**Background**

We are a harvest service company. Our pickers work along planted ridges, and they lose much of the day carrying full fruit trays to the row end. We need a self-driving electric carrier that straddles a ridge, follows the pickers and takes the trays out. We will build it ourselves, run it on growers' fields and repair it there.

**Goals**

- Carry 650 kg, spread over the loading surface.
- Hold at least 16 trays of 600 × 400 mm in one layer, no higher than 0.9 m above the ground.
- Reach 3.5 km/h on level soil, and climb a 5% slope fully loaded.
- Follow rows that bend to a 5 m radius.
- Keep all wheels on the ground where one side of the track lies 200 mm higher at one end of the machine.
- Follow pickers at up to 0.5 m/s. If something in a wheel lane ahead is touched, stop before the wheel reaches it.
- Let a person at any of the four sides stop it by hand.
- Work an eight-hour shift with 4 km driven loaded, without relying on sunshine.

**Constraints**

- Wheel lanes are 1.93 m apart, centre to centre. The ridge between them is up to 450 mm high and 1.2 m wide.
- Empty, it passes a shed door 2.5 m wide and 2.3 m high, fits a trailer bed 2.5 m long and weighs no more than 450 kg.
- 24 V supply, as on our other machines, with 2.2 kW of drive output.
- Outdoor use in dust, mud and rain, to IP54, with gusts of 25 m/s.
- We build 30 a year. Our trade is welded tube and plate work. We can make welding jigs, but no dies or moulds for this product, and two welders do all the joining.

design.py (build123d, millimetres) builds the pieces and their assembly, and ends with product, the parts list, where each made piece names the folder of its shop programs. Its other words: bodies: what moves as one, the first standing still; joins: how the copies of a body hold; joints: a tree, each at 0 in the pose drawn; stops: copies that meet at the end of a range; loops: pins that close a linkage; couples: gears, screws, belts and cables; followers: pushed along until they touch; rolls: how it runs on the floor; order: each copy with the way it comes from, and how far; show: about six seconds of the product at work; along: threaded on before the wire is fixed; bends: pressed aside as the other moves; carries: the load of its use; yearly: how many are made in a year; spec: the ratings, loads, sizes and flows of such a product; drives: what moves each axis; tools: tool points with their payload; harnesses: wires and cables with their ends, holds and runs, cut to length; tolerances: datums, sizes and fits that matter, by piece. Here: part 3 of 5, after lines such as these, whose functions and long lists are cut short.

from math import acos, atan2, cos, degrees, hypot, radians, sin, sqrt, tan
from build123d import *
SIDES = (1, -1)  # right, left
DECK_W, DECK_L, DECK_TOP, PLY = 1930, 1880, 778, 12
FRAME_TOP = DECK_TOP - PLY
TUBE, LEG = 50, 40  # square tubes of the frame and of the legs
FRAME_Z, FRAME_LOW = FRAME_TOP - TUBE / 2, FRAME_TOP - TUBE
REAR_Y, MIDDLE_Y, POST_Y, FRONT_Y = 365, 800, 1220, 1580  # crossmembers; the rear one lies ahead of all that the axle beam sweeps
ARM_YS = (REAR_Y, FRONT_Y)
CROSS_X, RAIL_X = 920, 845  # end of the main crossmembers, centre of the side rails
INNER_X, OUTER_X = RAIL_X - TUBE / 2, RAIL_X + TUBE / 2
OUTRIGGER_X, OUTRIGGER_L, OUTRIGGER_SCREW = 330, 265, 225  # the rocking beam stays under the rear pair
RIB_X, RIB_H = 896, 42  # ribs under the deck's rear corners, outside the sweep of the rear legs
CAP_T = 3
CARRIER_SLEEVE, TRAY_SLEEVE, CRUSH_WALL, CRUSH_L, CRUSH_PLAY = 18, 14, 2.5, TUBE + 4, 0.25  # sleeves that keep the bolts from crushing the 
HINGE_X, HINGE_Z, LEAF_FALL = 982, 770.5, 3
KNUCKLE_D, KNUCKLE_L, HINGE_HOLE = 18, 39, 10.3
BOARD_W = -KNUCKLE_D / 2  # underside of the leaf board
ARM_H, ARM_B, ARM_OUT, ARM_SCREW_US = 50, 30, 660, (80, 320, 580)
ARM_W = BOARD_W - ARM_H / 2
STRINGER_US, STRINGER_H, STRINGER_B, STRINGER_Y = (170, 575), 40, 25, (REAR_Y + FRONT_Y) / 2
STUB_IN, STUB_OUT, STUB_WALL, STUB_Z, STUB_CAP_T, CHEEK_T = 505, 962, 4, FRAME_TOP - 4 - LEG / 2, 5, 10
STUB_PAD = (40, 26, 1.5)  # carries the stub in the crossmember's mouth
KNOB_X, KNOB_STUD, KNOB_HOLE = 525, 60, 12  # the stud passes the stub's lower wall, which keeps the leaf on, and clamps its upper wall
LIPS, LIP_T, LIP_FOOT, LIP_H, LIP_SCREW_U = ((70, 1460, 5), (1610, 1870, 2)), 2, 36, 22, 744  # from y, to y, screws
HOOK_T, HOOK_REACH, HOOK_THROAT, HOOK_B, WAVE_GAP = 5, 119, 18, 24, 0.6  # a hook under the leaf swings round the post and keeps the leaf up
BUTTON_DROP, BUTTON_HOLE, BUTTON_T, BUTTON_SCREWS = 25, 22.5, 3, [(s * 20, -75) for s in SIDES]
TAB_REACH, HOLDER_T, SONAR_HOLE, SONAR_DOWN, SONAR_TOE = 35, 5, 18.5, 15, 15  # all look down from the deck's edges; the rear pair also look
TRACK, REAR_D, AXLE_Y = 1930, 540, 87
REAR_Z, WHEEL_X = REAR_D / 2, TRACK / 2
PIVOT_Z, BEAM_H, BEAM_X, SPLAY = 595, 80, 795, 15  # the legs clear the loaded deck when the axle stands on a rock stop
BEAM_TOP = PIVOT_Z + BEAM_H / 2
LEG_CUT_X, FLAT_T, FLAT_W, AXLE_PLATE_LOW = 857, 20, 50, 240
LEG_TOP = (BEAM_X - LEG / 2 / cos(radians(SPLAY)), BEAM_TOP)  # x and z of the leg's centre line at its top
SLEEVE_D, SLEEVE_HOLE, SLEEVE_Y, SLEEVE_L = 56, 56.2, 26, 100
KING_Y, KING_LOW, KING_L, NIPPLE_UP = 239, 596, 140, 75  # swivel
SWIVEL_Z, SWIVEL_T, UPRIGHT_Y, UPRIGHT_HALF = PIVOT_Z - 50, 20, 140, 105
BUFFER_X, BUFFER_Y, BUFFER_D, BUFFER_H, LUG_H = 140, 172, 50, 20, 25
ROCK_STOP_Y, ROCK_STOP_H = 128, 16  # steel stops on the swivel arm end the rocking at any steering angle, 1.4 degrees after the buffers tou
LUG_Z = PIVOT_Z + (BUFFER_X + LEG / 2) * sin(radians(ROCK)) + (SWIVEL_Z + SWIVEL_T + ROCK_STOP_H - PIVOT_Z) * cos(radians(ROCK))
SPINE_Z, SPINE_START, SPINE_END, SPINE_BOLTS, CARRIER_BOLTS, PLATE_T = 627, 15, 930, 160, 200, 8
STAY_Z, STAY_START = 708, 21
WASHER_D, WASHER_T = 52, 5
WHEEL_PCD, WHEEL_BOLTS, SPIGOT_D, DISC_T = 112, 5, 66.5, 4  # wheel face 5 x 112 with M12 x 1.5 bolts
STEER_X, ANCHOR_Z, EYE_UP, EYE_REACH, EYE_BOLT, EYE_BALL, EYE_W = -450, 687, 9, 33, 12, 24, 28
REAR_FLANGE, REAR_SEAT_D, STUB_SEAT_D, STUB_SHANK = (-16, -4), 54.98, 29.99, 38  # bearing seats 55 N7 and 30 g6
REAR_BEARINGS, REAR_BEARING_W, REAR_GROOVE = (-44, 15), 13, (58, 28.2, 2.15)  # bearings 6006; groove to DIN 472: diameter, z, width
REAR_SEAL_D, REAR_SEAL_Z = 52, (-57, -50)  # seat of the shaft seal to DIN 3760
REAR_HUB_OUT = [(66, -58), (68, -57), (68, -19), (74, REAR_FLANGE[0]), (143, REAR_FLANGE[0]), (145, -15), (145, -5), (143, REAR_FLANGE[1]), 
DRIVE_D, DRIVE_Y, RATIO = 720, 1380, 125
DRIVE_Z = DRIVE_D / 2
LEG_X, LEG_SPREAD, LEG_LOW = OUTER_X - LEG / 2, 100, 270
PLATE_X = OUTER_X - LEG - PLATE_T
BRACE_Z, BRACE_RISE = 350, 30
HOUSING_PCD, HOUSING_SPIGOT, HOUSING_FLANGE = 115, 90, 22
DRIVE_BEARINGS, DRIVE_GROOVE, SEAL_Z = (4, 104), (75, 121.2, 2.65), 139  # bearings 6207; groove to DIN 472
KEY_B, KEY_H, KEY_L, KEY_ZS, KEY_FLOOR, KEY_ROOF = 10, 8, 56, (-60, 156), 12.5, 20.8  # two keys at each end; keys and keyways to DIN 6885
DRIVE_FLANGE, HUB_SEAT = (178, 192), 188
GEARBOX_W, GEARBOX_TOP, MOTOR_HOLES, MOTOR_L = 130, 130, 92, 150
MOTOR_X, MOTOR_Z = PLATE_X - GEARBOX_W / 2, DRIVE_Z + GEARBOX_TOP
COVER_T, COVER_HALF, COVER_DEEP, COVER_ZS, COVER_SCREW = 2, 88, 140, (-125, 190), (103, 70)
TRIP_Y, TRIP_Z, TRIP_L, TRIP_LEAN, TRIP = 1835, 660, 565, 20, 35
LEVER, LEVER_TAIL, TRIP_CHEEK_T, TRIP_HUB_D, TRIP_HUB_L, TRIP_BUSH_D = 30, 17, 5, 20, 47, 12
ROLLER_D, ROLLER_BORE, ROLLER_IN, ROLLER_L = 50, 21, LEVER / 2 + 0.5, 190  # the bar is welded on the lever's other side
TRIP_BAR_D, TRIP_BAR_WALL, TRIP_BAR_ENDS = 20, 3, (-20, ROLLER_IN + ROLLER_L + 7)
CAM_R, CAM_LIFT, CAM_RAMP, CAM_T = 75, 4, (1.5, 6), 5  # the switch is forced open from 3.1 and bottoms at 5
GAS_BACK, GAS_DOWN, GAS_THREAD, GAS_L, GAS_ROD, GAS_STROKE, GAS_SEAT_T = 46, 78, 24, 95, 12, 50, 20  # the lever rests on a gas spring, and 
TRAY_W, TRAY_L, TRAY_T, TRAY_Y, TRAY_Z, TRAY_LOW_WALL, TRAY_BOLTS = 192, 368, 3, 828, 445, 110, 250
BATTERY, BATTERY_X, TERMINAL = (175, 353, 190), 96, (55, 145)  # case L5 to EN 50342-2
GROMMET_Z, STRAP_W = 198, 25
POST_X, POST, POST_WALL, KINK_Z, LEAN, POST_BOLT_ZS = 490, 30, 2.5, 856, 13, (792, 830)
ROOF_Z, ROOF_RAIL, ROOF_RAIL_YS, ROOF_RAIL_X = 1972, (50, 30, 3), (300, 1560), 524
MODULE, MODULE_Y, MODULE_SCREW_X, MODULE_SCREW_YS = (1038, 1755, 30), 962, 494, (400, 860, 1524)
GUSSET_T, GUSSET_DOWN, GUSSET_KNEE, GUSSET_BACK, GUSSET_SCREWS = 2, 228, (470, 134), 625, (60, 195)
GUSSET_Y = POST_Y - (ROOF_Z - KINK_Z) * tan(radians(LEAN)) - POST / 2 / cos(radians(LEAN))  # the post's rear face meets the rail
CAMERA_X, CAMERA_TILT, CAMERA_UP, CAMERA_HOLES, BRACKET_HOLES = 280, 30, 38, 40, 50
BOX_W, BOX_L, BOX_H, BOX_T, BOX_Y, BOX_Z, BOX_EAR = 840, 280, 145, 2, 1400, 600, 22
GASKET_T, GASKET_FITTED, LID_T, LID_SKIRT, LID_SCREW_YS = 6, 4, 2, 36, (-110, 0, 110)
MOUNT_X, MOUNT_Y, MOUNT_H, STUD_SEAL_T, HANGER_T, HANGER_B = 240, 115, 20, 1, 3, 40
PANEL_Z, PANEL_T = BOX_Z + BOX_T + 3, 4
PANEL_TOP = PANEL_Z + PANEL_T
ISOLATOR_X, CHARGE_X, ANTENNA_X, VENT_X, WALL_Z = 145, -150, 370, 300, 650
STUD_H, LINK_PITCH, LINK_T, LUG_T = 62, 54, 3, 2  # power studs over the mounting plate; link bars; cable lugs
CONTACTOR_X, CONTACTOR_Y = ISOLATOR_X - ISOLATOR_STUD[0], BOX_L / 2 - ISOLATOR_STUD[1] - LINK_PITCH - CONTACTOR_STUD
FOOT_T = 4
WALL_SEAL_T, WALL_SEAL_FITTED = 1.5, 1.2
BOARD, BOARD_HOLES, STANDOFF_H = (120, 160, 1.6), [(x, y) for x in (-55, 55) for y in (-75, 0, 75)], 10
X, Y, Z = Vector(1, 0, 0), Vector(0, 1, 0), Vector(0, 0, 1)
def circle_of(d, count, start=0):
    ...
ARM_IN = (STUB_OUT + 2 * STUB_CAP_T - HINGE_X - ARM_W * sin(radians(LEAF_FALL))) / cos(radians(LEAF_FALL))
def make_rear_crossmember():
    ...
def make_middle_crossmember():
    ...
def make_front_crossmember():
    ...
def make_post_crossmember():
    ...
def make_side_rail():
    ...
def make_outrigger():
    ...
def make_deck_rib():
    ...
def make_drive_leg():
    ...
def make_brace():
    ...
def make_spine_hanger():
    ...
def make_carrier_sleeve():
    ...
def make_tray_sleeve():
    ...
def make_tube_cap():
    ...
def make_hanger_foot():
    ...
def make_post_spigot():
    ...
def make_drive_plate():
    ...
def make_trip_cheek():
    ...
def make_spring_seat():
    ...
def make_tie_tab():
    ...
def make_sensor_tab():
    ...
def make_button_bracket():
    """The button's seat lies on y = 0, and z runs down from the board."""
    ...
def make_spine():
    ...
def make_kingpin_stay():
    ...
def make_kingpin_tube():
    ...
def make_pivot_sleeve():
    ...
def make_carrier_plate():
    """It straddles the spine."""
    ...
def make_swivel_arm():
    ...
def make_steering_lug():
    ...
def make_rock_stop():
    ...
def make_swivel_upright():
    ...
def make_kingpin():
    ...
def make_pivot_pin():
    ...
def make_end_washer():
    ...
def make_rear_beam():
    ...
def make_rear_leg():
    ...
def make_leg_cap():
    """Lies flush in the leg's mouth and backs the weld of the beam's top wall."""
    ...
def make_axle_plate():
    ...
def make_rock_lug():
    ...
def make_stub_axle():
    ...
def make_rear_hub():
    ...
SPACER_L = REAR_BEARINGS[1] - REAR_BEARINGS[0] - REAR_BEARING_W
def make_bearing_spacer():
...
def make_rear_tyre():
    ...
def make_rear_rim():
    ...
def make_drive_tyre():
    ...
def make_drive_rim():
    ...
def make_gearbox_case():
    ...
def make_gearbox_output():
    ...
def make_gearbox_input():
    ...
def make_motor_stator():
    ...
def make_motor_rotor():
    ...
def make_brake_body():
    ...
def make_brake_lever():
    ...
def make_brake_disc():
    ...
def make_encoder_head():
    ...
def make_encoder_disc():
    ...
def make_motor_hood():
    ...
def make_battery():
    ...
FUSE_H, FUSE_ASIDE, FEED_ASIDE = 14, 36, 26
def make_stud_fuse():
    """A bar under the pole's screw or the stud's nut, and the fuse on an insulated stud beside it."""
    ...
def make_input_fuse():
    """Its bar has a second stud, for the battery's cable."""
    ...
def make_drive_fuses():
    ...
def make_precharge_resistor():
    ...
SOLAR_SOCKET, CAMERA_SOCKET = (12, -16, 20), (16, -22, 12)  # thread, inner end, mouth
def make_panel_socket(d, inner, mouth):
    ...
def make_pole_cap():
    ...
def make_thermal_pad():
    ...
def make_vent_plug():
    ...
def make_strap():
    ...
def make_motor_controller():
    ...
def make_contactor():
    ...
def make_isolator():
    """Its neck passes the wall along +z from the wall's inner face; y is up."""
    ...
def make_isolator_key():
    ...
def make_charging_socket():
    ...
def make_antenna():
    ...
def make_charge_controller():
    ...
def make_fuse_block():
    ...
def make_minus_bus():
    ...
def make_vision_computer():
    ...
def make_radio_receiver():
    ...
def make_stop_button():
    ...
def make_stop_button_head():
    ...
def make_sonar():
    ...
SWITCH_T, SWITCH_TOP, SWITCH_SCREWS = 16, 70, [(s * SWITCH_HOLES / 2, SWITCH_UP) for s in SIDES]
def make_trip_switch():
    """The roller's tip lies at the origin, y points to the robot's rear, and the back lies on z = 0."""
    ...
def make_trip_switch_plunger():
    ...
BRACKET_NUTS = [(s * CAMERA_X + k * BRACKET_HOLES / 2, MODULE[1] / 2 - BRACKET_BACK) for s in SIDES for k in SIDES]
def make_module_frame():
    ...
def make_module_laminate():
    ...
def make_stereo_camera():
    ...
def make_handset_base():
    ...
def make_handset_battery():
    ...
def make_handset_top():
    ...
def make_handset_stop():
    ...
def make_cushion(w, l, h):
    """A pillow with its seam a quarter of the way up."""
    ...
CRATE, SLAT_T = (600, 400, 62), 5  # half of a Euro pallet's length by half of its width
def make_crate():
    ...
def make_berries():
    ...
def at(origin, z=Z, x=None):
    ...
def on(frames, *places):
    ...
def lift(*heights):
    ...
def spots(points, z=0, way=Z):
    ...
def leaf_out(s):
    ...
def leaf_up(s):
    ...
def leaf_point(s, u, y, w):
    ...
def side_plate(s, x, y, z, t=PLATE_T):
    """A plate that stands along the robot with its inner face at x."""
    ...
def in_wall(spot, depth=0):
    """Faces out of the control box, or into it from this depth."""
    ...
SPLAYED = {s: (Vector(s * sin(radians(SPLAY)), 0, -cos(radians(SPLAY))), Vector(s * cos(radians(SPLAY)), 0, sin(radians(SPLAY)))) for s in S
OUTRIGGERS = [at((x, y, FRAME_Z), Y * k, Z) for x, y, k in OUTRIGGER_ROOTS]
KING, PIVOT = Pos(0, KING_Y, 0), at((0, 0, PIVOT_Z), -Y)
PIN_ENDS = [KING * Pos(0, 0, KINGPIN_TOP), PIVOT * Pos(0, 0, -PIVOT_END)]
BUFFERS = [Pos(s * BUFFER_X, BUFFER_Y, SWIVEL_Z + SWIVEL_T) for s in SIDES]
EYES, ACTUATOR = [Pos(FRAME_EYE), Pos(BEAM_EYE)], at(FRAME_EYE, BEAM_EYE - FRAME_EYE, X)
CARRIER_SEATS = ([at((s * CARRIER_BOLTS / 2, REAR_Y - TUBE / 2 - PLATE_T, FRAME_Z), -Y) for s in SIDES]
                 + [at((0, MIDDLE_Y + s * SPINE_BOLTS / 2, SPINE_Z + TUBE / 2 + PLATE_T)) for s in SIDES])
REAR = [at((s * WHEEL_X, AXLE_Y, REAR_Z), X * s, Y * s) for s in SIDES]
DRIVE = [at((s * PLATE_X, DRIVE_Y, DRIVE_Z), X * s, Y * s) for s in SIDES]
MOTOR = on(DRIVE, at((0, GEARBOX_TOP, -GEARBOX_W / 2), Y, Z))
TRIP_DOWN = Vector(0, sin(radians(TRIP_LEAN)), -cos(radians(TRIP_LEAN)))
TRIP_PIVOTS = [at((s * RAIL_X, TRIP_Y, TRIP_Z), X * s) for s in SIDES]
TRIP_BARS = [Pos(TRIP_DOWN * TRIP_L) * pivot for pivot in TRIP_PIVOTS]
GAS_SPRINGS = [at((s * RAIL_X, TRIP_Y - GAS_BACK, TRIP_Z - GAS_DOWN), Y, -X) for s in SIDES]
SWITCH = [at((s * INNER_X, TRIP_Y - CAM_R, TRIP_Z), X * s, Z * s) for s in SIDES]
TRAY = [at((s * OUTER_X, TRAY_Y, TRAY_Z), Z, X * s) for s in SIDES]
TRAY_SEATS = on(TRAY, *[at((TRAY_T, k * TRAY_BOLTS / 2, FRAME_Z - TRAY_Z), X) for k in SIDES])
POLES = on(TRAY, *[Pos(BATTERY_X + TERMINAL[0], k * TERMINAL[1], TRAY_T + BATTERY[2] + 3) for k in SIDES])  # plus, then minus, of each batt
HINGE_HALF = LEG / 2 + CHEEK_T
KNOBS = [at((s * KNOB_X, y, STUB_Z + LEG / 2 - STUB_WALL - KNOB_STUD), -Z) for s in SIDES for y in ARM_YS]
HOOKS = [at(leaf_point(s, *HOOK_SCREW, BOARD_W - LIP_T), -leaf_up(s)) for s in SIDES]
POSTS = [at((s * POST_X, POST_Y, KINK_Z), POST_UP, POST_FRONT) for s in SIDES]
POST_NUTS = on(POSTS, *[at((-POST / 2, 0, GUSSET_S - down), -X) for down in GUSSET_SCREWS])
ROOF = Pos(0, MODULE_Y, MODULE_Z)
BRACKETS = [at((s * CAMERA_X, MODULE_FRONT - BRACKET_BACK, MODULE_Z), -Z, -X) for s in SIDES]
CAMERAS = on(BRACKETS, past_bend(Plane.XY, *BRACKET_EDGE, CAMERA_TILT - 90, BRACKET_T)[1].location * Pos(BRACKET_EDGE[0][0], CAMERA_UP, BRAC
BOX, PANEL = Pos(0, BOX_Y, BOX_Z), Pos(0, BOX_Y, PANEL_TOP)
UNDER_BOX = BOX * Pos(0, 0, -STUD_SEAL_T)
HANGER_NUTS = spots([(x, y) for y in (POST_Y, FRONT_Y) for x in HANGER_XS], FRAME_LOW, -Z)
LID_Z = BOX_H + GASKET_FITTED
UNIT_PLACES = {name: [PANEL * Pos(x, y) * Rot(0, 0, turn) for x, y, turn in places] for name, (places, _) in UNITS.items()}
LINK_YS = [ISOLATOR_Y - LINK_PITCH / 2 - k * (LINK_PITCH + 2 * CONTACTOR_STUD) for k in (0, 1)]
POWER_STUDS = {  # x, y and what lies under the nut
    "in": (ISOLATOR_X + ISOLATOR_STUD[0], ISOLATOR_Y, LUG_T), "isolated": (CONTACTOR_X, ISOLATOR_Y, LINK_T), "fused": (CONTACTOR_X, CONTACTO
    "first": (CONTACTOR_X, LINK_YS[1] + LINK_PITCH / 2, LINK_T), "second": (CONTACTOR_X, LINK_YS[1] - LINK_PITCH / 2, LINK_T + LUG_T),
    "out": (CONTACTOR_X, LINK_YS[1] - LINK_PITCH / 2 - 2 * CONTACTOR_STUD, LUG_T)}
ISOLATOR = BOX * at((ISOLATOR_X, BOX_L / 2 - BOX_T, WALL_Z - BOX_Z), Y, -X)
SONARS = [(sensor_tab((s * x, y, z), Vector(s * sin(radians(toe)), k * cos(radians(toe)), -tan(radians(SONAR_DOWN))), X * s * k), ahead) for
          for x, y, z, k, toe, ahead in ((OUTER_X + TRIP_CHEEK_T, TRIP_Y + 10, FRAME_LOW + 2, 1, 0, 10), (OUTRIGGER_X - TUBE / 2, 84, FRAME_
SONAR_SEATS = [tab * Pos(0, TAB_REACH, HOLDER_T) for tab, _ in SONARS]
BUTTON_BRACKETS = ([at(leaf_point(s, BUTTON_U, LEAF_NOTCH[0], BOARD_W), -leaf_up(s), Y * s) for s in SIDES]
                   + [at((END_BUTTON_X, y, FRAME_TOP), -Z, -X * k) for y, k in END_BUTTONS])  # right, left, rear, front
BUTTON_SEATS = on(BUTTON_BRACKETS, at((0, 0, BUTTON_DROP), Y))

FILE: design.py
TAB_Z = FRAME_Z - 6
TABS = {}  # name: root, along the cable, outward, the piece and the copy of it that carries it
for i, s in enumerate(SIDES):
    TABS.update({f"front {s} {k}": ((s * x, FRONT_Y + TUBE / 2, TAB_Z), X, Y, "Front crossmember", 0) for k, x in enumerate((150, 290, 430, 570, 710))})
    TABS.update({f"battery {s} {k}": ((s * x, POST_Y - TUBE / 2, TAB_Z), X, -Y, "Post crossmember", 0) for k, x in enumerate((300, 660))})
    TABS.update({f"link {s} {k}": ((s * x, MIDDLE_Y - TUBE / 2, TAB_Z), X, -Y, "Middle crossmember", 0) for k, x in enumerate((130, 390, 660))})
    TABS[f"rear {s}"] = ((s * 150, MIDDLE_Y, FRAME_LOW), Y, -Z, "Middle crossmember", 0)
    TABS[f"tail {s}"] = ((s * 190, REAR_Y, FRAME_LOW), Y, -Z, "Rear crossmember", 0)
    TABS[f"outrigger {s}"] = ((s * RAIL_X, FRONT_Y + TUBE, FRAME_LOW), X, -Z, "Outrigger", 2 + i)
    TABS[f"leaf {s} 0"] = (leaf_point(s, 150, FRONT_Y + ARM_B / 2, ARM_W), leaf_out(s), Y, "Leaf arm", 2 * i + 1)
    TABS[f"leaf {s} 1"] = (leaf_point(s, 420, FRONT_Y, BOARD_W - ARM_H), leaf_out(s), -leaf_up(s), "Leaf arm", 2 * i + 1)
TABS["steering"] = ((STEER_X + 170, MIDDLE_Y, FRAME_LOW), Y, -Z, "Middle crossmember", 0)
TABS.update({f"roof {k}": ((ROOF_RAIL[0] - ROOF_RAIL_X, y, ROOF_Z + ROOF_RAIL[2] / 2), Y, X, "Left roof rail", 0) for k, y in enumerate((1090, 1480))})
TABS["post"] = ((-POST_X - 5, POST_Y + TUBE / 2, FRAME_Z), Z, Y, "Post crossmember", 0)
CUSHIONS = {"Thick cushion": (leaf_point(-1, 205, 560, 4), (850, 750, 245)), "Flat cushion": (leaf_point(-1, 60, 1412, 6.5), (760, 950, 170))}
CRATE_PLACE, HANDSET = Pos(-80, 1190, DECK_TOP), Pos(-205, 470, DECK_TOP) * Rot(0, 0, -21)

PLACES = {
    # Frame
    **{name: [at((0, y, FRAME_Z), X, Z)] for name, y in (("Rear crossmember", REAR_Y), ("Middle crossmember", MIDDLE_Y), ("Post crossmember", POST_Y), ("Front crossmember", FRONT_Y))},
    "Side rail": [at((s * RAIL_X, 0, FRAME_Z), Y, Z) for s in SIDES],
    "Outrigger": OUTRIGGERS,
    "Deck rib": [side_plate(s, RIB_X, REAR_Y - TUBE / 2, FRAME_TOP) for s in SIDES],
    "Tube cap": on(OUTRIGGERS, *lift(OUTRIGGER_L)) + [at((0, SPINE_END, SPINE_Z), Y)],
    "Drive leg": [Pos(s * LEG_X, DRIVE_Y + k * LEG_SPREAD, LEG_LOW) for s in SIDES for k in SIDES],
    "Brace": [at((s * LEG_X, DRIVE_Y - LEG_SPREAD - LEG / 2, BRACE_Z), -Y, Z) * Rot(0, BRACE_RISE, 0) for s in SIDES],
    "Drive plate": [side_plate(s, PLATE_X, DRIVE_Y, DRIVE_Z) for s in SIDES],
    "Trip cheek": [side_plate(s, x, TRIP_Y, TRIP_Z, TRIP_CHEEK_T) for s in SIDES for x in (INNER_X - TRIP_CHEEK_T, OUTER_X)],
    "Spring seat": on(GAS_SPRINGS, *lift(-GAS_SEAT_T)),
    "Spine hanger": [Pos(0, MIDDLE_Y, SPINE_Z + TUBE / 2 + PLATE_T)],
    "Steering anchor": [Pos(STEER_X, MIDDLE_Y, SPINE_Z + TUBE / 2 + PLATE_T)],
    "Hanger foot": [Pos(0, MIDDLE_Y, SPINE_Z + TUBE / 2)],
    "Post spigot": [Pos(s * POST_X, POST_Y, FRAME_TOP) for s in SIDES],
    "Weld nut": [at((s * KNOB_X, y, FRAME_LOW), -Z) for s in SIDES for y in ARM_YS],
    "Tie tab": [at(root, along.cross(out), along) for root, along, out, *_ in TABS.values()],
    "Sensor tab": [tab for tab, _ in SONARS],
    "Deck rivet nut": spots(sum(DECK_NUTS.values(), []), FRAME_TOP),
    "Hanger rivet nut": HANGER_NUTS,
    **{name: lift(FRAME_TOP) for name in ("Rear deck board", "Front deck board", "Deck hatch")},
    "Deck screw": spots(DECK_SCREWS, DECK_TOP),
    # Carrier, swivel and rear axle
    "Spine": [at((0, KING_Y, SPINE_Z), Y, Z)],
    "Kingpin tube": on([KING], *lift(KING_LOW)),
    "Kingpin stay": [at((0, KING_Y, STAY_Z), Y, Z)],
    "Carrier plate": [at((0, REAR_Y - TUBE / 2, FRAME_Z), -Y)],
    "Carrier bolt": CARRIER_SEATS,
    "Carrier sleeve": on(CARRIER_SEATS, at((0, 0, -PLATE_T), -Z)),
    "Carrier nut": on(CARRIER_SEATS, at((0, 0, -PLATE_T - CRUSH_L), -Z)),
    "Grease nipple": [at((-SLEEVE_D / 2, KING_Y, KING_LOW + NIPPLE_UP), -X)],
    "Pivot bush": on([KING], at((0, 0, KING_LOW + KING_L)), at((0, 0, KING_LOW), -Z)) + [at((0, SLEEVE_Y, PIVOT_Z), -Y), at((0, SLEEVE_Y + SLEEVE_L, PIVOT_Z), Y)],
    "Swivel arm": on([KING], *lift(SWIVEL_Z)),
    "Kingpin": on([KING], *lift(SWIVEL_Z)),
    "Swivel upright": on([PIVOT], *lift(-UPRIGHT_Y - SWIVEL_T)),
    "Pivot pin": on([PIVOT], *lift(-UPRIGHT_Y - SWIVEL_T)),
    "Rock stop": [Pos(s * BUFFER_X, ROCK_STOP_Y, SWIVEL_Z + SWIVEL_T) for s in SIDES],
    "Pivot washer": PIN_ENDS,
    "Pivot bolt, thread lock": on(PIN_ENDS, *lift(WASHER_T)),
    "Buffer plate": BUFFERS,
    "Rubber buffer": BUFFERS,
    "Rear beam": [at((0, AXLE_Y, PIVOT_Z), X, Z)],
    "Pivot sleeve": [at((0, SLEEVE_Y, PIVOT_Z), Y)],
    "Rock lug": [at((s * BUFFER_X, AXLE_Y + LEG / 2, LUG_Z + LUG_H / 2), Y, Z) for s in SIDES],
    "Rear leg": [at((s * LEG_TOP[0], AXLE_Y, LEG_TOP[1]), *SPLAYED[s]) for s in SIDES],
    "Leg cap": [Pos(s * (LEG_TOP[0] + CAP_T / 2 * tan(radians(SPLAY))), AXLE_Y, BEAM_TOP - CAP_T) for s in SIDES],
    "Axle plate": [at((s * (LEG_CUT_X + FLAT_T / 2), AXLE_Y, REAR_Z), Z, X * s) for s in SIDES],
    **{name: REAR for name in ("Stub axle", "Rear hub", "Rear rim", "Rear tyre")},
    **{f"Rear bearing {ring} ring": on(REAR, *lift(*REAR_BEARINGS)) for ring in ("inner", "outer")},
    "Bearing spacer": on(REAR, *lift(REAR_BEARINGS[1] - SPACER_L)),
    "Rear circlip": on(REAR, *lift(REAR_GROOVE[1])),
    "Rear seal": on(REAR, *lift(REAR_SEAL_Z[0])),
    "Stub washer": on(REAR, *lift(REAR_BEARINGS[1] + REAR_BEARING_W)),
    "Stub nut": on(REAR, *lift(REAR_BEARINGS[1] + REAR_BEARING_W + 3)),
    "Hub cap": on(REAR, *lift(REAR_HUB_OUT[-1][1])),
    "Rear wheel bolt": on(REAR, *spots(circle_of(WHEEL_PCD, WHEEL_BOLTS))),
    # Steering
    "Steering lug": [eye * Pos(0, 0, z) * Rot(0, 0, turn) for eye, turn in zip(EYES, (180, 0)) for z in (EYE_W / 2, -EYE_W / 2 - PLATE_T)],
    "Actuator case": [ACTUATOR],
    "Actuator rod": [ACTUATOR],
    "Eye ball": EYES,
    "Steering bolt": on(EYES, *lift(EYE_W / 2 + PLATE_T)),
    "Steering nut": on(EYES, at((0, 0, -EYE_W / 2 - PLATE_T), -Z)),
    # Drives
    **{name: DRIVE for name in ("Bearing housing", "Drive shaft", "Drive hub", "Gearbox case", "Gearbox output")},
    **{f"Drive bearing {ring} ring": on(DRIVE, *lift(*DRIVE_BEARINGS)) for ring in ("inner", "outer")},
    "Drive circlip": on(DRIVE, *lift(DRIVE_GROOVE[1])),
    "Shaft seal": on(DRIVE, at((0, 0, SEAL_Z), -Z)),
    "Parallel key": on(DRIVE, *[at((s * KEY_FLOOR, 0, z), X * s, Z) for z in KEY_ZS for s in SIDES]),
    "Hub washer": on(DRIVE, *lift(HUB_SEAT)),
    "Hub bolt, thread lock": on(DRIVE, *lift(HUB_SEAT + WASHER_T)),
    "Housing screw, thread lock": on(DRIVE, *spots(circle_of(HOUSING_PCD, 6), HOUSING_FLANGE)),
    "Drive rim": [at((s * WHEEL_X, DRIVE_Y, DRIVE_Z), X * s, Y * s) for s in SIDES],
    "Drive tyre": [at((s * WHEEL_X, DRIVE_Y, DRIVE_Z), X, Y) for s in SIDES],
    "Drive wheel bolt": on(DRIVE, *spots(circle_of(WHEEL_PCD, WHEEL_BOLTS), DRIVE_FLANGE[1] + DISC_T)),
    **{name: MOTOR for name in ("Gearbox input", "Motor stator", "Motor rotor")},
    **{f"Motor bearing {ring} ring": on(MOTOR, *lift(2, MOTOR_L - 16)) for ring in ("inner", "outer")},
    **{name: on(MOTOR, *lift(MOTOR_L)) for name in ("Brake body", "Brake disc", "Motor hood")},
    "Brake lever": [Pos(s * MOTOR_X, DRIVE_Y, MOTOR_Z + MOTOR_L) for s in SIDES],
    **{name: on(MOTOR, *lift(MOTOR_L + 42)) for name in ("Encoder head", "Encoder disc")},
    "Motor screw, thread lock": on(MOTOR, *spots(circle_of(MOTOR_HOLES * sqrt(2), 4, 45), 10)),
    "Drive cover": on(DRIVE, *lift(-COVER_DEEP)),
    "Cover screw, thread lock": on(DRIVE, *spots([(s * COVER_SCREW[0], k * COVER_SCREW[1]) for s in SIDES for k in SIDES], -COVER_T, -Z)),
    # Trip bars
    "Trip lever": [at(pivot.position, TRIP_DOWN, X.cross(TRIP_DOWN)) for pivot in TRIP_PIVOTS],
    "Trip cam": [side_plate(s, RAIL_X - LEVER / 2 - CAM_T, TRIP_Y, TRIP_Z, CAM_T) for s in SIDES],
    "Trip hub": on(TRIP_PIVOTS, *lift(-TRIP_HUB_L / 2)),
    "Trip bush": on(TRIP_PIVOTS, *[at((0, 0, s * TRIP_HUB_L / 2), Z * s) for s in SIDES]),
    "Lever screw": on(TRIP_PIVOTS, *lift(-TUBE / 2 - TRIP_CHEEK_T)),
    "Lever nut": on(TRIP_PIVOTS, at((0, 0, -TUBE / 2 - TRIP_CHEEK_T), -Z)),
    "Trip bar": on(TRIP_BARS, *lift(TRIP_BAR_ENDS[0])),
    "Trip roller": on(TRIP_BARS, *lift(ROLLER_IN)),
    "Axle cap": on(TRIP_BARS, *lift(ROLLER_IN + ROLLER_L + 0.5)),
    "Gas spring body": GAS_SPRINGS,
    "Gas spring rod": GAS_SPRINGS,
    "Trip switch": SWITCH,
    "Switch plunger": SWITCH,
    "Switch screw, thread lock": on(SWITCH, *spots(SWITCH_SCREWS, -TRIP_CHEEK_T, -Z)),
    # Batteries
    "Battery tray": TRAY,
    "Battery strap": TRAY,
    "Tray bolt": TRAY_SEATS,
    "Tray sleeve": on(TRAY_SEATS, at((0, 0, -TRAY_T), -Z)),
    "Tray nut": on(TRAY_SEATS, at((0, 0, -TRAY_T - CRUSH_L), -Z)),
    "Grommet": on(TRAY, *[at((TRAY_T, k * TERMINAL[1], GROMMET_Z), X) for k in SIDES]),
    "Battery": on(TRAY, Pos(BATTERY_X, 0, TRAY_T)),
    "Main fuse": POLES[::2],
    "Pole screw": on(POLES, *lift(LUG_T)),
    "Pole cap": on(POLES, *lift(LUG_T)) + on(POLES[::2], Pos(-FUSE_ASIDE, 0, FUSE_H + LUG_T)),
    # Leaves
    "Hinge stub": [at((s * STUB_IN, y, STUB_Z), X * s, Z) for s in SIDES for y in ARM_YS],
    "Stub cap": [at((s * STUB_OUT, y, STUB_Z), X * s, Z) for s in SIDES for y in ARM_YS],
    "Stub pad": [at((s * (CROSS_X - 2 - STUB_PAD[0] / 2), y, STUB_Z - LEG / 2), -Z) for s in SIDES for y in ARM_YS],
    "Hinge cheek": [at((s * HINGE_X, y + (k * (LEG + CHEEK_T) + s * CHEEK_T) / 2, HINGE_Z), -Y * s, X * s) for s in SIDES for y in ARM_YS for k in SIDES],
    "Star knob": KNOBS,
    "Star knob stud": KNOBS,
    "Hinge screw": [at((s * HINGE_X, y + HINGE_HALF, HINGE_Z), -Y) for s in SIDES for y in ARM_YS],
    "Hinge nut": [at((s * HINGE_X, y + HINGE_HALF, HINGE_Z), Y) for s in SIDES for y in ARM_YS],
    "Hinge knuckle": [at((s * HINGE_X, y - KNUCKLE_L / 2, HINGE_Z), Y) for s in SIDES for y in ARM_YS],
    "Leaf arm": [at(leaf_point(s, 0, y, ARM_W), leaf_out(s), leaf_up(s)) for s in SIDES for y in ARM_YS],
    "Arm cap": [at(leaf_point(s, ARM_IN, y, ARM_W), -X * s, Z) for s in SIDES for y in ARM_YS],
    "Leaf stringer": [at(leaf_point(s, u, STRINGER_Y, BOARD_W - STRINGER_H / 2), Y, leaf_up(s)) for s in SIDES for u in STRINGER_US],
    **{f"{hand} leaf board": [at(leaf_point(s, 0, 0, BOARD_W), leaf_up(s), leaf_out(s) * s)] for hand, s in zip(("Right", "Left"), SIDES)},
    **{name: [at(leaf_point(s, LIP_SCREW_U, (y0 + y1) / 2, BOARD_W - LIP_T), leaf_up(s), leaf_out(s)) for s in SIDES] for name, (y0, y1, _) in zip(("Long lip", "Short lip"), LIPS)},
    "Leaf rivet nut": [at(leaf_point(s, u, y, BOARD_W), leaf_up(s)) for s in SIDES for u, y in LEAF_SCREWS],
    "Leaf screw": [at(leaf_point(s, u, y, BOARD_W + PLY), leaf_up(s)) for s in SIDES for u, y in LEAF_SCREWS + LIP_SCREWS],
    "Lip nut": [at(leaf_point(s, u, y, BOARD_W - LIP_T), -leaf_up(s)) for s in SIDES for u, y in LIP_SCREWS],
    "Leaf hook": [at(leaf_point(s, *HOOK_SCREW, BOARD_W - LIP_T - HOOK_T * (s > 0)), leaf_up(s) * s, -leaf_out(s)) for s in SIDES],
    "Hook screw": on(HOOKS, at((0, 0, -LIP_T - PLY), -Z)),
    "Wave washer": on(HOOKS, *lift(HOOK_T)),
    "Hook nut": on(HOOKS, *lift(HOOK_T + WAVE_GAP)),
    # Roof
    "Post foot": [at((s * POST_X, POST_Y, KINK_Z), Z, Y) for s in SIDES],
    "Post": POSTS,
    "Cable duct": on(POSTS[1:], Pos(POST, 0, 0)),
    "Post bolt": [at((s * (POST_X - POST / 2), POST_Y, z), -X * s) for s in SIDES for z in POST_BOLT_ZS],
    "Post nut": [at((s * (POST_X + POST / 2), POST_Y, z), X * s) for s in SIDES for z in POST_BOLT_ZS],
    **{f"{hand} roof rail": [at((s * ROOF_RAIL_X, 0, ROOF_Z), Y * s, -X * s)] for hand, s in zip(("Right", "Left"), SIDES)},
    **{f"{hand} gusset": [at((s * (POST_X - POST / 2), GUSSET_Y, ROOF_Z), X * s, Y * s)] for hand, s in zip(("Right", "Left"), SIDES)},
    "Post rivet nut": POST_NUTS,

    "Gusset screw, thread lock": on(POST_NUTS, *lift(GUSSET_T)),
    "Module frame": [ROOF],
    "Solar laminate": [ROOF],
    "Module screw, thread lock": [at((s * MODULE_SCREW_X, y, ROOF_Z - GUSSET_T * (y < GUSSET_Y)), -Z) for s in SIDES for y in MODULE_SCREW_YS],
    "Camera bracket": BRACKETS,
    "Bracket screw, thread lock": on([ROOF], *spots(BRACKET_NUTS, -BRACKET_T, -Z)),
    "Stereo camera": CAMERAS,
    "Camera screw, thread lock": on(CAMERAS, *spots([(s * CAMERA_HOLES / 2, 0) for s in SIDES], -BRACKET_T, -Z)),
    # Control box
    "Box hanger": [Pos(s * MOUNT_X, BOX_Y, HANGER_Z) for s in SIDES],
    "Hanger screw, thread lock": on(HANGER_NUTS, *lift(HANGER_T)),
    "Mount foot": on([UNDER_BOX], *spots(MOUNTS, -MOUNT_H)),
    "Mount rubber": on([UNDER_BOX], *spots(MOUNTS, -MOUNT_H)),
    "Mount head": on([UNDER_BOX], *spots(MOUNTS, 0, -Z)),
    "Stud seal": on([UNDER_BOX], *spots(MOUNTS)),
    "Hanger nut": on([UNDER_BOX], *spots(MOUNTS, -MOUNT_H - HANGER_T, -Z)),
    "Floor nut": on([BOX], *spots(MOUNTS, BOX_T)),
    "Plate nut": on([PANEL], *spots(MOUNTS)),
    "Control box": [BOX],
    "Clinch nut": on([BOX], *spots(LID_SCREWS, BOX_H - BOX_T, -Z)),
    "Lid gasket": on([BOX], *lift(LID_Z - GASKET_T)),
    "Lid spacer": on([BOX], *spots(LID_SCREWS, BOX_H)),
    "Box lid": on([BOX], *lift(LID_Z)),
    "Lid screw": on([BOX], *spots(LID_SCREWS, LID_Z + LID_T)),
    "Thermal pad": on(UNIT_PLACES["Motor controller"], *lift(BOX_Z + BOX_T - PANEL_TOP)),
    "Mounting plate": on([PANEL], *lift(-PANEL_T)),
    **UNIT_PLACES,
    "Unit screw, nylon patch": on([PANEL], *spots(UNIT_SCREWS, FOOT_T)),
    "Standoff": on([PANEL], *spots(BOARD_HOLES)),
    "Control board": on([PANEL], *lift(STANDOFF_H)),
    "Board screw, nylon patch": on([PANEL], *spots(BOARD_HOLES, STANDOFF_H + BOARD[2])),
    "Link bar": on([PANEL], *spots([(CONTACTOR_X, y) for y in LINK_YS], STUD_H)),
    "Input fuse": on([PANEL], Pos(*POWER_STUDS["in"][:2], STUD_H) * Rot(0, 0, 180)),
    "Feed fuse": on([PANEL], Pos(*POWER_STUDS["fused"][:2], STUD_H + LINK_T)),
    "Drive fuses": on([PANEL], Pos(*POWER_STUDS["out"][:2], STUD_H)),
    "Stud nut": on([PANEL], *[Pos(x, y, STUD_H + under) for x, y, under in POWER_STUDS.values()]),
    "Isolator": [ISOLATOR],
    "Isolator key": [ISOLATOR],
    "Isolator gasket": on([ISOLATOR], *lift(-WALL_SEAL_FITTED)),
    "Isolator nut": on([ISOLATOR], *lift(BOX_T)),
    **{name: [in_wall(spot) for spot in WALL_UNITS[name][1]] for name in FROM_OUTSIDE},
    **{f"{name} gasket": [in_wall(spot) * Pos(0, 0, WALL_SEAL_FITTED - WALL_SEAL_T) for spot in WALL_UNITS[name][1]] for name in FROM_OUTSIDE},
    **{f"{name} nut": [in_wall(spot, BOX_T) for spot in WALL_UNITS[name][1]] for name in FROM_OUTSIDE},
    **{name: [in_wall(spot) for spot in places] for name, (_, _, places) in GLANDS.items()},
    **{name: [in_wall(spot, BOX_T) for thread, _, places in GLANDS.values() if thread == d for spot in places] for name, d in (("Small gland nut", 16), ("Large gland nut", 25))},
    # Sensors and stop buttons
    "Ultrasonic sensor": [seat * Pos(0, 0, ahead) for seat, (_, ahead) in zip(SONAR_SEATS, SONARS)],
    "Sensor outer nut": SONAR_SEATS,
    "Sensor inner nut": on(SONAR_SEATS, at((0, 0, -HOLDER_T), -Z)),
    "Button bracket": BUTTON_BRACKETS,
    "Button bracket screw": on(BUTTON_BRACKETS, *spots(BUTTON_SCREWS, -PLY, -Z)),
    "Button bracket nut": on(BUTTON_BRACKETS, *spots(BUTTON_SCREWS, BUTTON_T)),
    **{name: BUTTON_SEATS for name in ("Emergency stop", "Emergency stop head")},
    "Button nut": on(BUTTON_SEATS, at((0, 0, -BUTTON_T), -Z)),
    # On the deck
    **{name: [at(middle, leaf_up(-1), -leaf_out(-1))] for name, (middle, _) in CUSHIONS.items()},
    "Fruit tray": [CRATE_PLACE],
    "Berries": on([CRATE_PLACE], *lift(2 * SLAT_T)),
    **{name: [HANDSET] for name in ("Handset base", "Handset battery", "Handset top")},
    "Handset stop": on([HANDSET], at((66, 0, 23), X)),
}


def placed(name, piece):
    return [place * piece for place in PLACES[name]]


if __name__ == "__main__":
    deck_screw, wheel_bolt, end_washer = make_deck_screw(25), make_wheel_bolt(), make_end_washer()
    screw_m4, screw_m6, bolt_m16 = make_cap_screw(4, 12), make_button_screw(6, 16), make_hex_bolt(16, 30)
    lock_nut_m6, lock_nut_m8, lock_nut_m12 = make_nut(6, 10, 5.2, 1.8), make_nut(8, 13, 6.8, 2.4), make_nut(12, 18, 10.8, 3.6)
    nut_m16, nut_m18, nut_m22 = make_nut(16, 22, 5), make_nut(18, 24, 4), make_nut(22, 27, 5)
    mount_plate, rivet_nut, shoulder_screw, hanger = make_stud_plate(25, 6, 18), make_rivet_nut(), make_shoulder_screw(2 * HINGE_HALF), make_spine_hanger()
    assembly = Compound(children=[
        *placed("Rear crossmember", make_rear_crossmember()),  # Rear crossmember
        *placed("Middle crossmember", make_middle_crossmember()),  # Middle crossmember
        *placed("Post crossmember", make_post_crossmember()),  # Post crossmember
        *placed("Front crossmember", make_front_crossmember()),  # Front crossmember
        *placed("Side rail", make_side_rail()),  # Side rail
        *placed("Outrigger", make_outrigger()),  # Outrigger
        *placed("Deck rib", make_deck_rib()),  # Deck rib
        *placed("Tube cap", make_tube_cap()),  # Tube cap
        *placed("Drive leg", make_drive_leg()),  # Drive leg
        *placed("Brace", make_brace()),  # Brace
        *placed("Drive plate", make_drive_plate()),  # Drive plate
        *placed("Trip cheek", make_trip_cheek()),  # Trip cheek
        *placed("Spring seat", make_spring_seat()),  # Spring seat
        *placed("Spine hanger", hanger),  # Spine hanger
        *placed("Steering anchor", hanger),  # Steering anchor
        *placed("Hanger foot", make_hanger_foot()),  # Hanger foot
        *placed("Post spigot", make_post_spigot()),  # Post spigot
        *placed("Weld nut", make_nut(10, 17, 8)),  # Weld nut
        *placed("Tie tab", make_tie_tab()),  # Tie tab
        *placed("Sensor tab", make_sensor_tab()),  # Sensor tab
        *placed("Deck rivet nut", rivet_nut),  # Deck rivet nut
        *placed("Hanger rivet nut", rivet_nut),  # Hanger rivet nut
        *placed("Rear deck board", make_rear_deck_board()),  # Rear deck board
        *placed("Front deck board", make_front_deck_board()),  # Front deck board
        *placed("Deck hatch", make_deck_hatch()),  # Deck hatch
        *placed("Deck screw", deck_screw),  # Deck screw
        *placed("Spine", make_spine()),  # Spine
        *placed("Kingpin tube", make_kingpin_tube()),  # Kingpin tube
        *placed("Kingpin stay", make_kingpin_stay()),  # Kingpin stay
        *placed("Carrier plate", make_carrier_plate()),  # Carrier plate
        *placed("Carrier bolt", make_hex_bolt(12, 90)),  # Carrier bolt
        *placed("Carrier sleeve", make_carrier_sleeve()),  # Carrier sleeve
        *placed("Carrier nut", lock_nut_m12),  # Carrier nut
        *placed("Grease nipple", make_grease_nipple()),  # Grease nipple
        *placed("Pivot bush", make_bush()),  # Pivot bush
        *placed("Swivel arm", make_swivel_arm()),  # Swivel arm
        *placed("Kingpin", make_kingpin()),  # Kingpin
        *placed("Swivel upright", make_swivel_upright()),  # Swivel upright
        *placed("Pivot pin", make_pivot_pin()),  # Pivot pin
        *placed("Rock stop", make_rock_stop()),  # Rock stop
        *placed("Pivot washer", end_washer),  # Pivot washer
        *placed("Pivot bolt, thread lock", bolt_m16),  # Pivot bolt, thread lock
        *placed("Buffer plate", make_stud_plate(BUFFER_D, 10, 20)),  # Buffer plate
        *placed("Rubber buffer", make_rubber(BUFFER_D, BUFFER_H - 2)),  # Rubber buffer
        *placed("Rear beam", make_rear_beam()),  # Rear beam
        *placed("Pivot sleeve", make_pivot_sleeve()),  # Pivot sleeve
        *placed("Rock lug", make_rock_lug()),  # Rock lug
        *placed("Rear leg", make_rear_leg()),  # Rear leg
        *placed("Leg cap", make_leg_cap()),  # Leg cap
        *placed("Axle plate", make_axle_plate()),  # Axle plate
        *placed("Stub axle", make_stub_axle()),  # Stub axle
        *placed("Rear hub", make_rear_hub()),  # Rear hub
        *placed("Rear rim", make_rear_rim()),  # Rear rim
        *placed("Rear tyre", make_rear_tyre()),  # Rear tyre
        *placed("Rear bearing inner ring", make_inner_ring("6006")),  # Rear bearing inner ring
        *placed("Rear bearing outer ring", make_outer_ring("6006")),  # Rear bearing outer ring
        *placed("Bearing spacer", make_bearing_spacer()),  # Bearing spacer
        *placed("Rear circlip", make_circlip(REAR_GROOVE[0], 2, 5, 8)),  # Rear circlip
        *placed("Rear seal", make_shaft_seal(STUB_SHANK, REAR_SEAL_D, 7)),  # Rear seal
        *placed("Stub washer", make_ring(21, 37, 3)),  # Stub washer
        *placed("Stub nut", make_nut(20, 30, 18, 6)),  # Stub nut
        *placed("Hub cap", make_hub_cap()),  # Hub cap
        *placed("Rear wheel bolt", wheel_bolt),  # Rear wheel bolt
        *placed("Steering lug", make_steering_lug()),  # Steering lug
        *placed("Actuator case", make_actuator_case()),  # Actuator case
        *placed("Actuator rod", make_actuator_rod()),  # Actuator rod
        *placed("Eye ball", make_eye_ball()),  # Eye ball
        *placed("Steering bolt", make_hex_bolt(EYE_BOLT, 60)),  # Steering bolt
        *placed("Steering nut", lock_nut_m12),  # Steering nut
        *placed("Bearing housing", make_bearing_housing()),  # Bearing housing
        *placed("Drive shaft", make_drive_shaft()),  # Drive shaft
        *placed("Drive hub", make_drive_hub()),  # Drive hub
        *placed("Gearbox case", make_gearbox_case()),  # Gearbox case
        *placed("Gearbox output", make_gearbox_output()),  # Gearbox output
        *placed("Drive bearing inner ring", make_inner_ring("6207")),  # Drive bearing inner ring
        *placed("Drive bearing outer ring", make_outer_ring("6207")),  # Drive bearing outer ring
        *placed("Drive circlip", make_circlip(DRIVE_GROOVE[0], 2.5, 6.4, 9.6)),  # Drive circlip
        *placed("Shaft seal", make_shaft_seal(50, 72, 8)),  # Shaft seal
        *placed("Parallel key", make_key()),  # Parallel key
        *placed("Hub washer", end_washer),  # Hub washer
        *placed("Hub bolt, thread lock", bolt_m16),  # Hub bolt, thread lock
        *placed("Housing screw, thread lock", make_cap_screw(10, 40)),  # Housing screw, thread lock
        *placed("Drive rim", make_drive_rim()),  # Drive rim
        *placed("Drive tyre", make_drive_tyre()),  # Drive tyre
        *placed("Drive wheel bolt", wheel_bolt),  # Drive wheel bolt
        *placed("Gearbox input", make_gearbox_input()),  # Gearbox input
        *placed("Motor stator", make_motor_stator()),  # Motor stator
        *placed("Motor rotor", make_motor_rotor()),  # Motor rotor
        *placed("Motor bearing inner ring", make_ring(20, 28.6, 14)),  # Motor bearing inner ring
        *placed("Motor bearing outer ring", make_bearing_ring(29, 47, 14)),  # Motor bearing outer ring
        *placed("Brake body", make_brake_body()),  # Brake body
        *placed("Brake disc", make_brake_disc()),  # Brake disc
        *placed("Brake lever", make_brake_lever()),  # Brake lever
        *placed("Motor hood", make_motor_hood()),  # Motor hood
        *placed("Encoder head", make_encoder_head()),  # Encoder head
        *placed("Encoder disc", make_encoder_disc()),  # Encoder disc
        *placed("Motor screw, thread lock", make_cap_screw(8, 25)),  # Motor screw, thread lock
        *placed("Drive cover", make_drive_cover()),  # Drive cover
        *placed("Cover screw, thread lock", make_button_screw(6, 8)),  # Cover screw, thread lock
        *placed("Trip lever", make_trip_lever()),  # Trip lever
        *placed("Trip cam", make_trip_cam()),  # Trip cam
        *placed("Trip hub", make_trip_hub()),  # Trip hub
        *placed("Trip bush", make_trip_bush()),  # Trip bush
        *placed("Lever screw", shoulder_screw),  # Lever screw
        *placed("Lever nut", lock_nut_m8),  # Lever nut
        *placed("Trip bar", make_trip_bar()),  # Trip bar
        *placed("Trip roller", make_trip_roller()),  # Trip roller
        *placed("Axle cap", make_axle_cap()),  # Axle cap
        *placed("Gas spring body", make_gas_spring_body()),  # Gas spring body
        *placed("Gas spring rod", make_gas_spring_rod()),  # Gas spring rod
        *placed("Trip switch", make_trip_switch()),  # Trip switch
        *placed("Switch plunger", make_trip_switch_plunger()),  # Switch plunger
        *placed("Switch screw, thread lock", make_cap_screw(4, 16)),  # Switch screw, thread lock
        *placed("Battery tray", make_battery_tray()),  # Battery tray
        *placed("Battery strap", make_strap()),  # Battery strap
        *placed("Tray bolt", make_hex_bolt(8, 70)),  # Tray bolt
        *placed("Tray sleeve", make_tray_sleeve()),  # Tray sleeve
        *placed("Tray nut", lock_nut_m8),  # Tray nut
        *placed("Grommet", make_grommet()),  # Grommet
        *placed("Battery", make_battery()),  # Battery
        *placed("Main fuse", make_stud_fuse()),  # Main fuse
        *placed("Pole screw", make_hex_bolt(8, 12)),  # Pole screw
        *placed("Pole cap", make_pole_cap()),  # Pole cap
        *placed("Hinge stub", make_hinge_stub()),  # Hinge stub
        *placed("Stub cap", make_stub_cap()),  # Stub cap
        *placed("Stub pad", make_stub_pad()),  # Stub pad
        *placed("Hinge cheek", make_hinge_cheek()),  # Hinge cheek
        *placed("Star knob", make_star_knob()),  # Star knob
        *placed("Star knob stud", make_star_knob_stud()),  # Star knob stud
        *placed("Hinge screw", shoulder_screw),  # Hinge screw
        *placed("Hinge nut", lock_nut_m8),  # Hinge nut
        *placed("Hinge knuckle", make_hinge_knuckle()),  # Hinge knuckle
        *placed("Leaf arm", make_leaf_arm()),  # Leaf arm
        *placed("Arm cap", make_arm_cap()),  # Arm cap
        *placed("Leaf stringer", make_leaf_stringer()),  # Leaf stringer
        *placed("Right leaf board", make_right_leaf_board()),  # Right leaf board
        *placed("Left leaf board", make_left_leaf_board()),  # Left leaf board
        *placed("Long lip", make_long_lip()),  # Long lip
        *placed("Short lip", make_short_lip()),  # Short lip
        *placed("Leaf rivet nut", rivet_nut),  # Leaf rivet nut
        *placed("Leaf screw", deck_screw),  # Leaf screw
        *placed("Lip nut", lock_nut_m6),  # Lip nut
        *placed("Leaf hook", make_leaf_hook()),  # Leaf hook
        *placed("Hook screw", make_deck_screw(30)),  # Hook screw
        *placed("Wave washer", make_ring(6.4, 12, 0.5)),  # Wave washer
        *placed("Hook nut", lock_nut_m6),  # Hook nut
        *placed("Post foot", make_post_foot()),  # Post foot
        *placed("Post", make_post()),  # Post
        *placed("Cable duct", make_cable_duct()),  # Cable duct
        *placed("Post bolt", make_hex_bolt(8, 45)),  # Post bolt
        *placed("Post nut", lock_nut_m8),  # Post nut
        *placed("Right roof rail", make_right_roof_rail()),  # Right roof rail
        *placed("Left roof rail", make_left_roof_rail()),  # Left roof rail
        *placed("Right gusset", make_right_gusset()),  # Right gusset
        *placed("Left gusset", make_left_gusset()),  # Left gusset
        *placed("Post rivet nut", rivet_nut),  # Post rivet nut
        *placed("Gusset screw, thread lock", screw_m6),  # Gusset screw, thread lock
        *placed("Module frame", make_module_frame()),  # Module frame
        *placed("Solar laminate", make_module_laminate()),  # Solar laminate
        *placed("Module screw, thread lock", screw_m6),  # Module screw, thread lock
        *placed("Camera bracket", make_camera_bracket()),  # Camera bracket
        *placed("Bracket screw, thread lock", screw_m6),  # Bracket screw, thread lock
        *placed("Stereo camera", make_stereo_camera()),  # Stereo camera
        *placed("Camera screw, thread lock", screw_m4),  # Camera screw, thread lock
        *placed("Box hanger", make_box_hanger()),  # Box hanger
        *placed("Hanger screw, thread lock", screw_m6),  # Hanger screw, thread lock
        *placed("Mount foot", mount_plate),  # Mount foot
        *placed("Mount rubber", make_rubber(25, MOUNT_H - 4)),  # Mount rubber
        *placed("Mount head", mount_plate),  # Mount head
        *placed("Stud seal", make_ring(6.1, 11, STUD_SEAL_T)),  # Stud seal
        *placed("Hanger nut", lock_nut_m6),  # Hanger nut
        *placed("Floor nut", make_nut(6, 10, 3)),  # Floor nut
        *placed("Plate nut", lock_nut_m6),  # Plate nut
        *placed("Control box", make_control_box()),  # Control box
        *placed("Clinch nut", make_clinch_nut()),  # Clinch nut
        *placed("Lid gasket", make_lid_gasket()),  # Lid gasket
        *placed("Lid spacer", make_ring(6.4, 10, GASKET_FITTED)),  # Lid spacer
        *placed("Box lid", make_box_lid()),  # Box lid
        *placed("Lid screw", screw_m6),  # Lid screw
        *placed("Thermal pad", make_thermal_pad()),  # Thermal pad
        *placed("Mounting plate", make_mounting_plate()),  # Mounting plate
        *placed("Motor controller", make_motor_controller()),  # Motor controller
        *placed("Contactor", make_contactor()),  # Contactor
        *placed("Charge controller", make_charge_controller()),  # Charge controller
        *placed("Precharge resistor", make_precharge_resistor()),  # Precharge resistor
        *placed("Fuse block", make_fuse_block()),  # Fuse block
        *placed("Minus bus", make_minus_bus()),  # Minus bus
        *placed("Vision computer", make_vision_computer()),  # Vision computer
        *placed("Radio receiver", make_radio_receiver()),  # Radio receiver
        *placed("Unit screw, nylon patch", make_cap_screw(4, 10)),  # Unit screw, nylon patch
        *placed("Standoff", make_standoff()),  # Standoff
        *placed("Control board", make_control_board()),  # Control board
        *placed("Board screw, nylon patch", make_button_screw(3, 6)),  # Board screw, nylon patch
        *placed("Link bar", make_link_bar()),  # Link bar
        *placed("Input fuse", make_input_fuse()),  # Input fuse
        *placed("Feed fuse", make_stud_fuse()),  # Feed fuse
        *placed("Drive fuses", make_drive_fuses()),  # Drive fuses
        *placed("Stud nut", make_nut(8, 13, 6.8)),  # Stud nut
        *placed("Isolator", make_isolator()),  # Isolator
        *placed("Isolator key", make_isolator_key()),  # Isolator key
        *placed("Isolator gasket", make_ring(22, 30, WALL_SEAL_T)),  # Isolator gasket
        *placed("Isolator nut", nut_m22),  # Isolator nut
        *placed("Charging socket", make_charging_socket()),  # Charging socket
        *placed("Antenna", make_antenna()),  # Antenna
        *placed("Vent plug", make_vent_plug()),  # Vent plug
        *placed("Solar socket", make_panel_socket(*SOLAR_SOCKET)),  # Solar socket
        *placed("Camera socket", make_panel_socket(*CAMERA_SOCKET)),  # Camera socket
        *placed("Charging socket gasket", make_ring(22, 30, WALL_SEAL_T)),  # Charging socket gasket
        *placed("Antenna gasket", make_ring(16, 22, WALL_SEAL_T)),  # Antenna gasket
        *placed("Vent plug gasket", make_ring(16, 22, WALL_SEAL_T)),  # Vent plug gasket
        *placed("Solar socket gasket", make_ring(12, 18, WALL_SEAL_T)),  # Solar socket gasket
        *placed("Camera socket gasket", make_ring(16, 22, WALL_SEAL_T)),  # Camera socket gasket
        *placed("Charging socket nut", nut_m22),  # Charging socket nut
        *placed("Antenna nut", nut_m16),  # Antenna nut
        *placed("Vent plug nut", nut_m16),  # Vent plug nut
        *placed("Solar socket nut", make_nut(12, 17, 5)),  # Solar socket nut
        *placed("Camera socket nut", nut_m16),  # Camera socket nut
        *placed("Battery gland", make_gland("Battery gland")),  # Battery gland
        *placed("Feedback gland", make_gland("Feedback gland")),  # Feedback gland
        *placed("Sensor gland", make_gland("Sensor gland")),  # Sensor gland
        *placed("Motor gland", make_gland("Motor gland")),  # Motor gland
        *placed("Steering gland", make_gland("Steering gland")),  # Steering gland
        *placed("Small gland nut", nut_m16),  # Small gland nut
        *placed("Large gland nut", make_nut(25, 32, 6)),  # Large gland nut
        *placed("Ultrasonic sensor", make_sonar()),  # Ultrasonic sensor
        *placed("Sensor outer nut", nut_m18),  # Sensor outer nut
        *placed("Sensor inner nut", nut_m18),  # Sensor inner nut
        *placed("Button bracket", make_button_bracket()),  # Button bracket
        *placed("Button bracket screw", deck_screw),  # Button bracket screw
        *placed("Button bracket nut", lock_nut_m6),  # Button bracket nut
        *placed("Emergency stop", make_stop_button()),  # Emergency stop
        *placed("Emergency stop head", make_stop_button_head()),  # Emergency stop head
        *placed("Button nut", make_ring(22, 29, 6)),  # Button nut
        *placed("Thick cushion", make_cushion(*CUSHIONS["Thick cushion"][1])),  # Thick cushion
        *placed("Flat cushion", make_cushion(*CUSHIONS["Flat cushion"][1])),  # Flat cushion
        *placed("Fruit tray", make_crate()),  # Fruit tray
        *placed("Berries", make_berries()),  # Berries
        *placed("Handset base", make_handset_base()),  # Handset base
        *placed("Handset battery", make_handset_battery()),  # Handset battery
        *placed("Handset top", make_handset_top()),  # Handset top
        *placed("Handset stop", make_handset_stop()),  # Handset stop
    ])


# The product
def every(*names):
    return [f"{name}-{k + 1}" for name in names for k in range(len(PLACES[name]))]


def share(i, parts, *names):
    """The copies in the i-th of so many equal shares."""
    return [copy for name in names for k, copy in enumerate(every(name)) if k * parts // len(PLACES[name]) == i]


def side(i, *names):
    return share(i, 2, *names)


def tabs_on(*copies):
    return [tab for tab, (*_, name, k) in zip(every("Tie tab"), TABS.values()) if every(name)[k] in copies]


def xyz(point):
    return [round(c, 4) for c in Vector(point)]


def point(place, *local):
    return (place * Pos(*local)).position


def made(material, finish, *names):
    return {name: {"folder": name.lower().replace(" ", "_"), "material": material, "finish": finish} for name in names}


def standard(size, *names):
    return {name: {"bought": size, "finish": ZINC} for name in names}


def unit(size, *parts):
    """A bought unit and its parts: name, material, finish, grams and threads."""
    return {name: {"bought": size, "material": material, "finish": finish, "grams": grams, **({"threads": threads} if threads else {})} for name, material, finish, grams, *threads in parts}


def male(d, pitch, start, end):
    return {"male": True, "d": d, "pitch": pitch, "from": xyz(start), "to": xyz(end)}


def female(d, pitch, start, end):
    return {**male(d, pitch, start, end), "male": False}


def tapped(d, pitch, points, z0, z1):
    return [female(d, pitch, (x, y, z0), (x, y, z1)) for x, y in points]


S355, ALLOY, SHEET = "structural steel S355", "aluminium 5052-H32", "galvanised steel DX51D"
GREEN, FILM, ZINC, BLACK, GREY, RED, SILVER = "#1fb583 paint", "#5f4256 paint", "zinc steel", "black plastic", "grey plastic", "#d0201a plastic", "#b4b9c0 paint"
HANDS, O, EPDM = ("right", "left"), Vector(), ("rubber EPDM", "black rubber")
FRAME_TUBES = ("Rear crossmember", "Middle crossmember", "Post crossmember", "Front crossmember", "Side rail", "Outrigger", "Drive leg")
MOTOR_TURNS = ("Motor rotor", "Motor bearing inner ring", "Brake disc", "Encoder disc")
MOTOR_STANDS = ("Motor stator", "Motor bearing outer ring", "Brake body", "Encoder head", "Motor hood")
BUTTON_PIECES = ("Button bracket", "Button bracket screw", "Button bracket nut", "Emergency stop", "Emergency stop head", "Button nut")
ISOLATOR_TOP = PANEL_TOP + STUD_H - WALL_Z

PIECES = {
    **made(S355, GREEN, *FRAME_TUBES, "Deck rib", "Tube cap", "Brace", "Drive plate", "Trip cheek", "Spring seat", "Hanger foot", "Post spigot", "Tie tab", "Sensor tab", "Spine", "Kingpin tube", "Kingpin stay",
           "Carrier plate", "Swivel arm", "Swivel upright", "Pivot pin", "Rock stop", "Rear beam", "Pivot sleeve", "Rock lug", "Steering lug", "Rear leg", "Leg cap", "Axle plate", "Stub axle",
           "Rear hub", "Hinge stub", "Stub cap", "Stub pad", "Hinge cheek", "Hinge knuckle", "Leaf arm", "Arm cap", "Leaf stringer", "Carrier sleeve", "Tray sleeve"),
    **{name: {"folder": "spine_hanger", "material": S355, "finish": GREEN} for name in ("Spine hanger", "Steering anchor")},
    **made("alloy steel 42CrMo4", GREEN, "Kingpin"),
    **made(S355, "#8d939c paint", "Post foot", "Post", "Cable duct", "Right roof rail", "Left roof rail"),
    **made(S355, "black paint", "Trip lever", "Trip bar", "Trip cam", "Trip hub", "Button bracket"),
    **made(S355, ZINC, "Bearing spacer", "Leaf hook"),
    **{name: {"folder": "end_washer", "material": S355, "finish": ZINC} for name in ("Pivot washer", "Hub washer")},
    **made("plywood", FILM, "Rear deck board", "Front deck board", "Deck hatch", "Right leaf board", "Left leaf board"),  # bought with a phenolic film on both faces; the pale edges are varnished
    **made("aluminium 6061-T6", "aluminium", "Bearing housing"),
    **made("alloy steel 42CrMo4", "blackened steel", "Drive shaft"),
    **made("steel C45", ZINC, "Drive hub"),
    **made("acetal (POM)", BLACK, "Trip roller"),
    **made(SHEET, ZINC, "Box hanger"),
    **made(ALLOY, "aluminium", "Long lip", "Short lip", "Camera bracket", "Mounting plate", "Battery tray", "Drive cover"),
    **made(ALLOY, "dark grey paint", "Control box", "Box lid"),
    **made(ALLOY, "white paint", "Right gusset", "Left gusset"),
    **made("foam", "black rubber", "Lid gasket"),
    **made("copper", "copper", "Link bar"),
    **made("FR4", "green plastic", "Control board"),
    **standard("ISO10642 M6x25", "Deck screw", "Leaf screw", "Button bracket screw"),
    **standard("ISO10642 M6x30", "Hook screw"),
    **standard("ISO7380 M6x16", "Gusset screw, thread lock", "Module screw, thread lock", "Bracket screw, thread lock", "Hanger screw, thread lock", "Lid screw"),
    **standard("ISO7380 M6x8", "Cover screw, thread lock"),
    **standard("ISO7380 M3x6", "Board screw, nylon patch"),
    **standard("ISO4762 M4x10", "Unit screw, nylon patch"),
    **standard("ISO4762 M4x12", "Camera screw, thread lock"),
    **standard("ISO4762 M4x16", "Switch screw, thread lock"),
    **standard("ISO4762 M8x25", "Motor screw, thread lock"),
    **standard("ISO4762 M10x40", "Housing screw, thread lock"),
    **standard("ISO4017 M8x12", "Pole screw"),
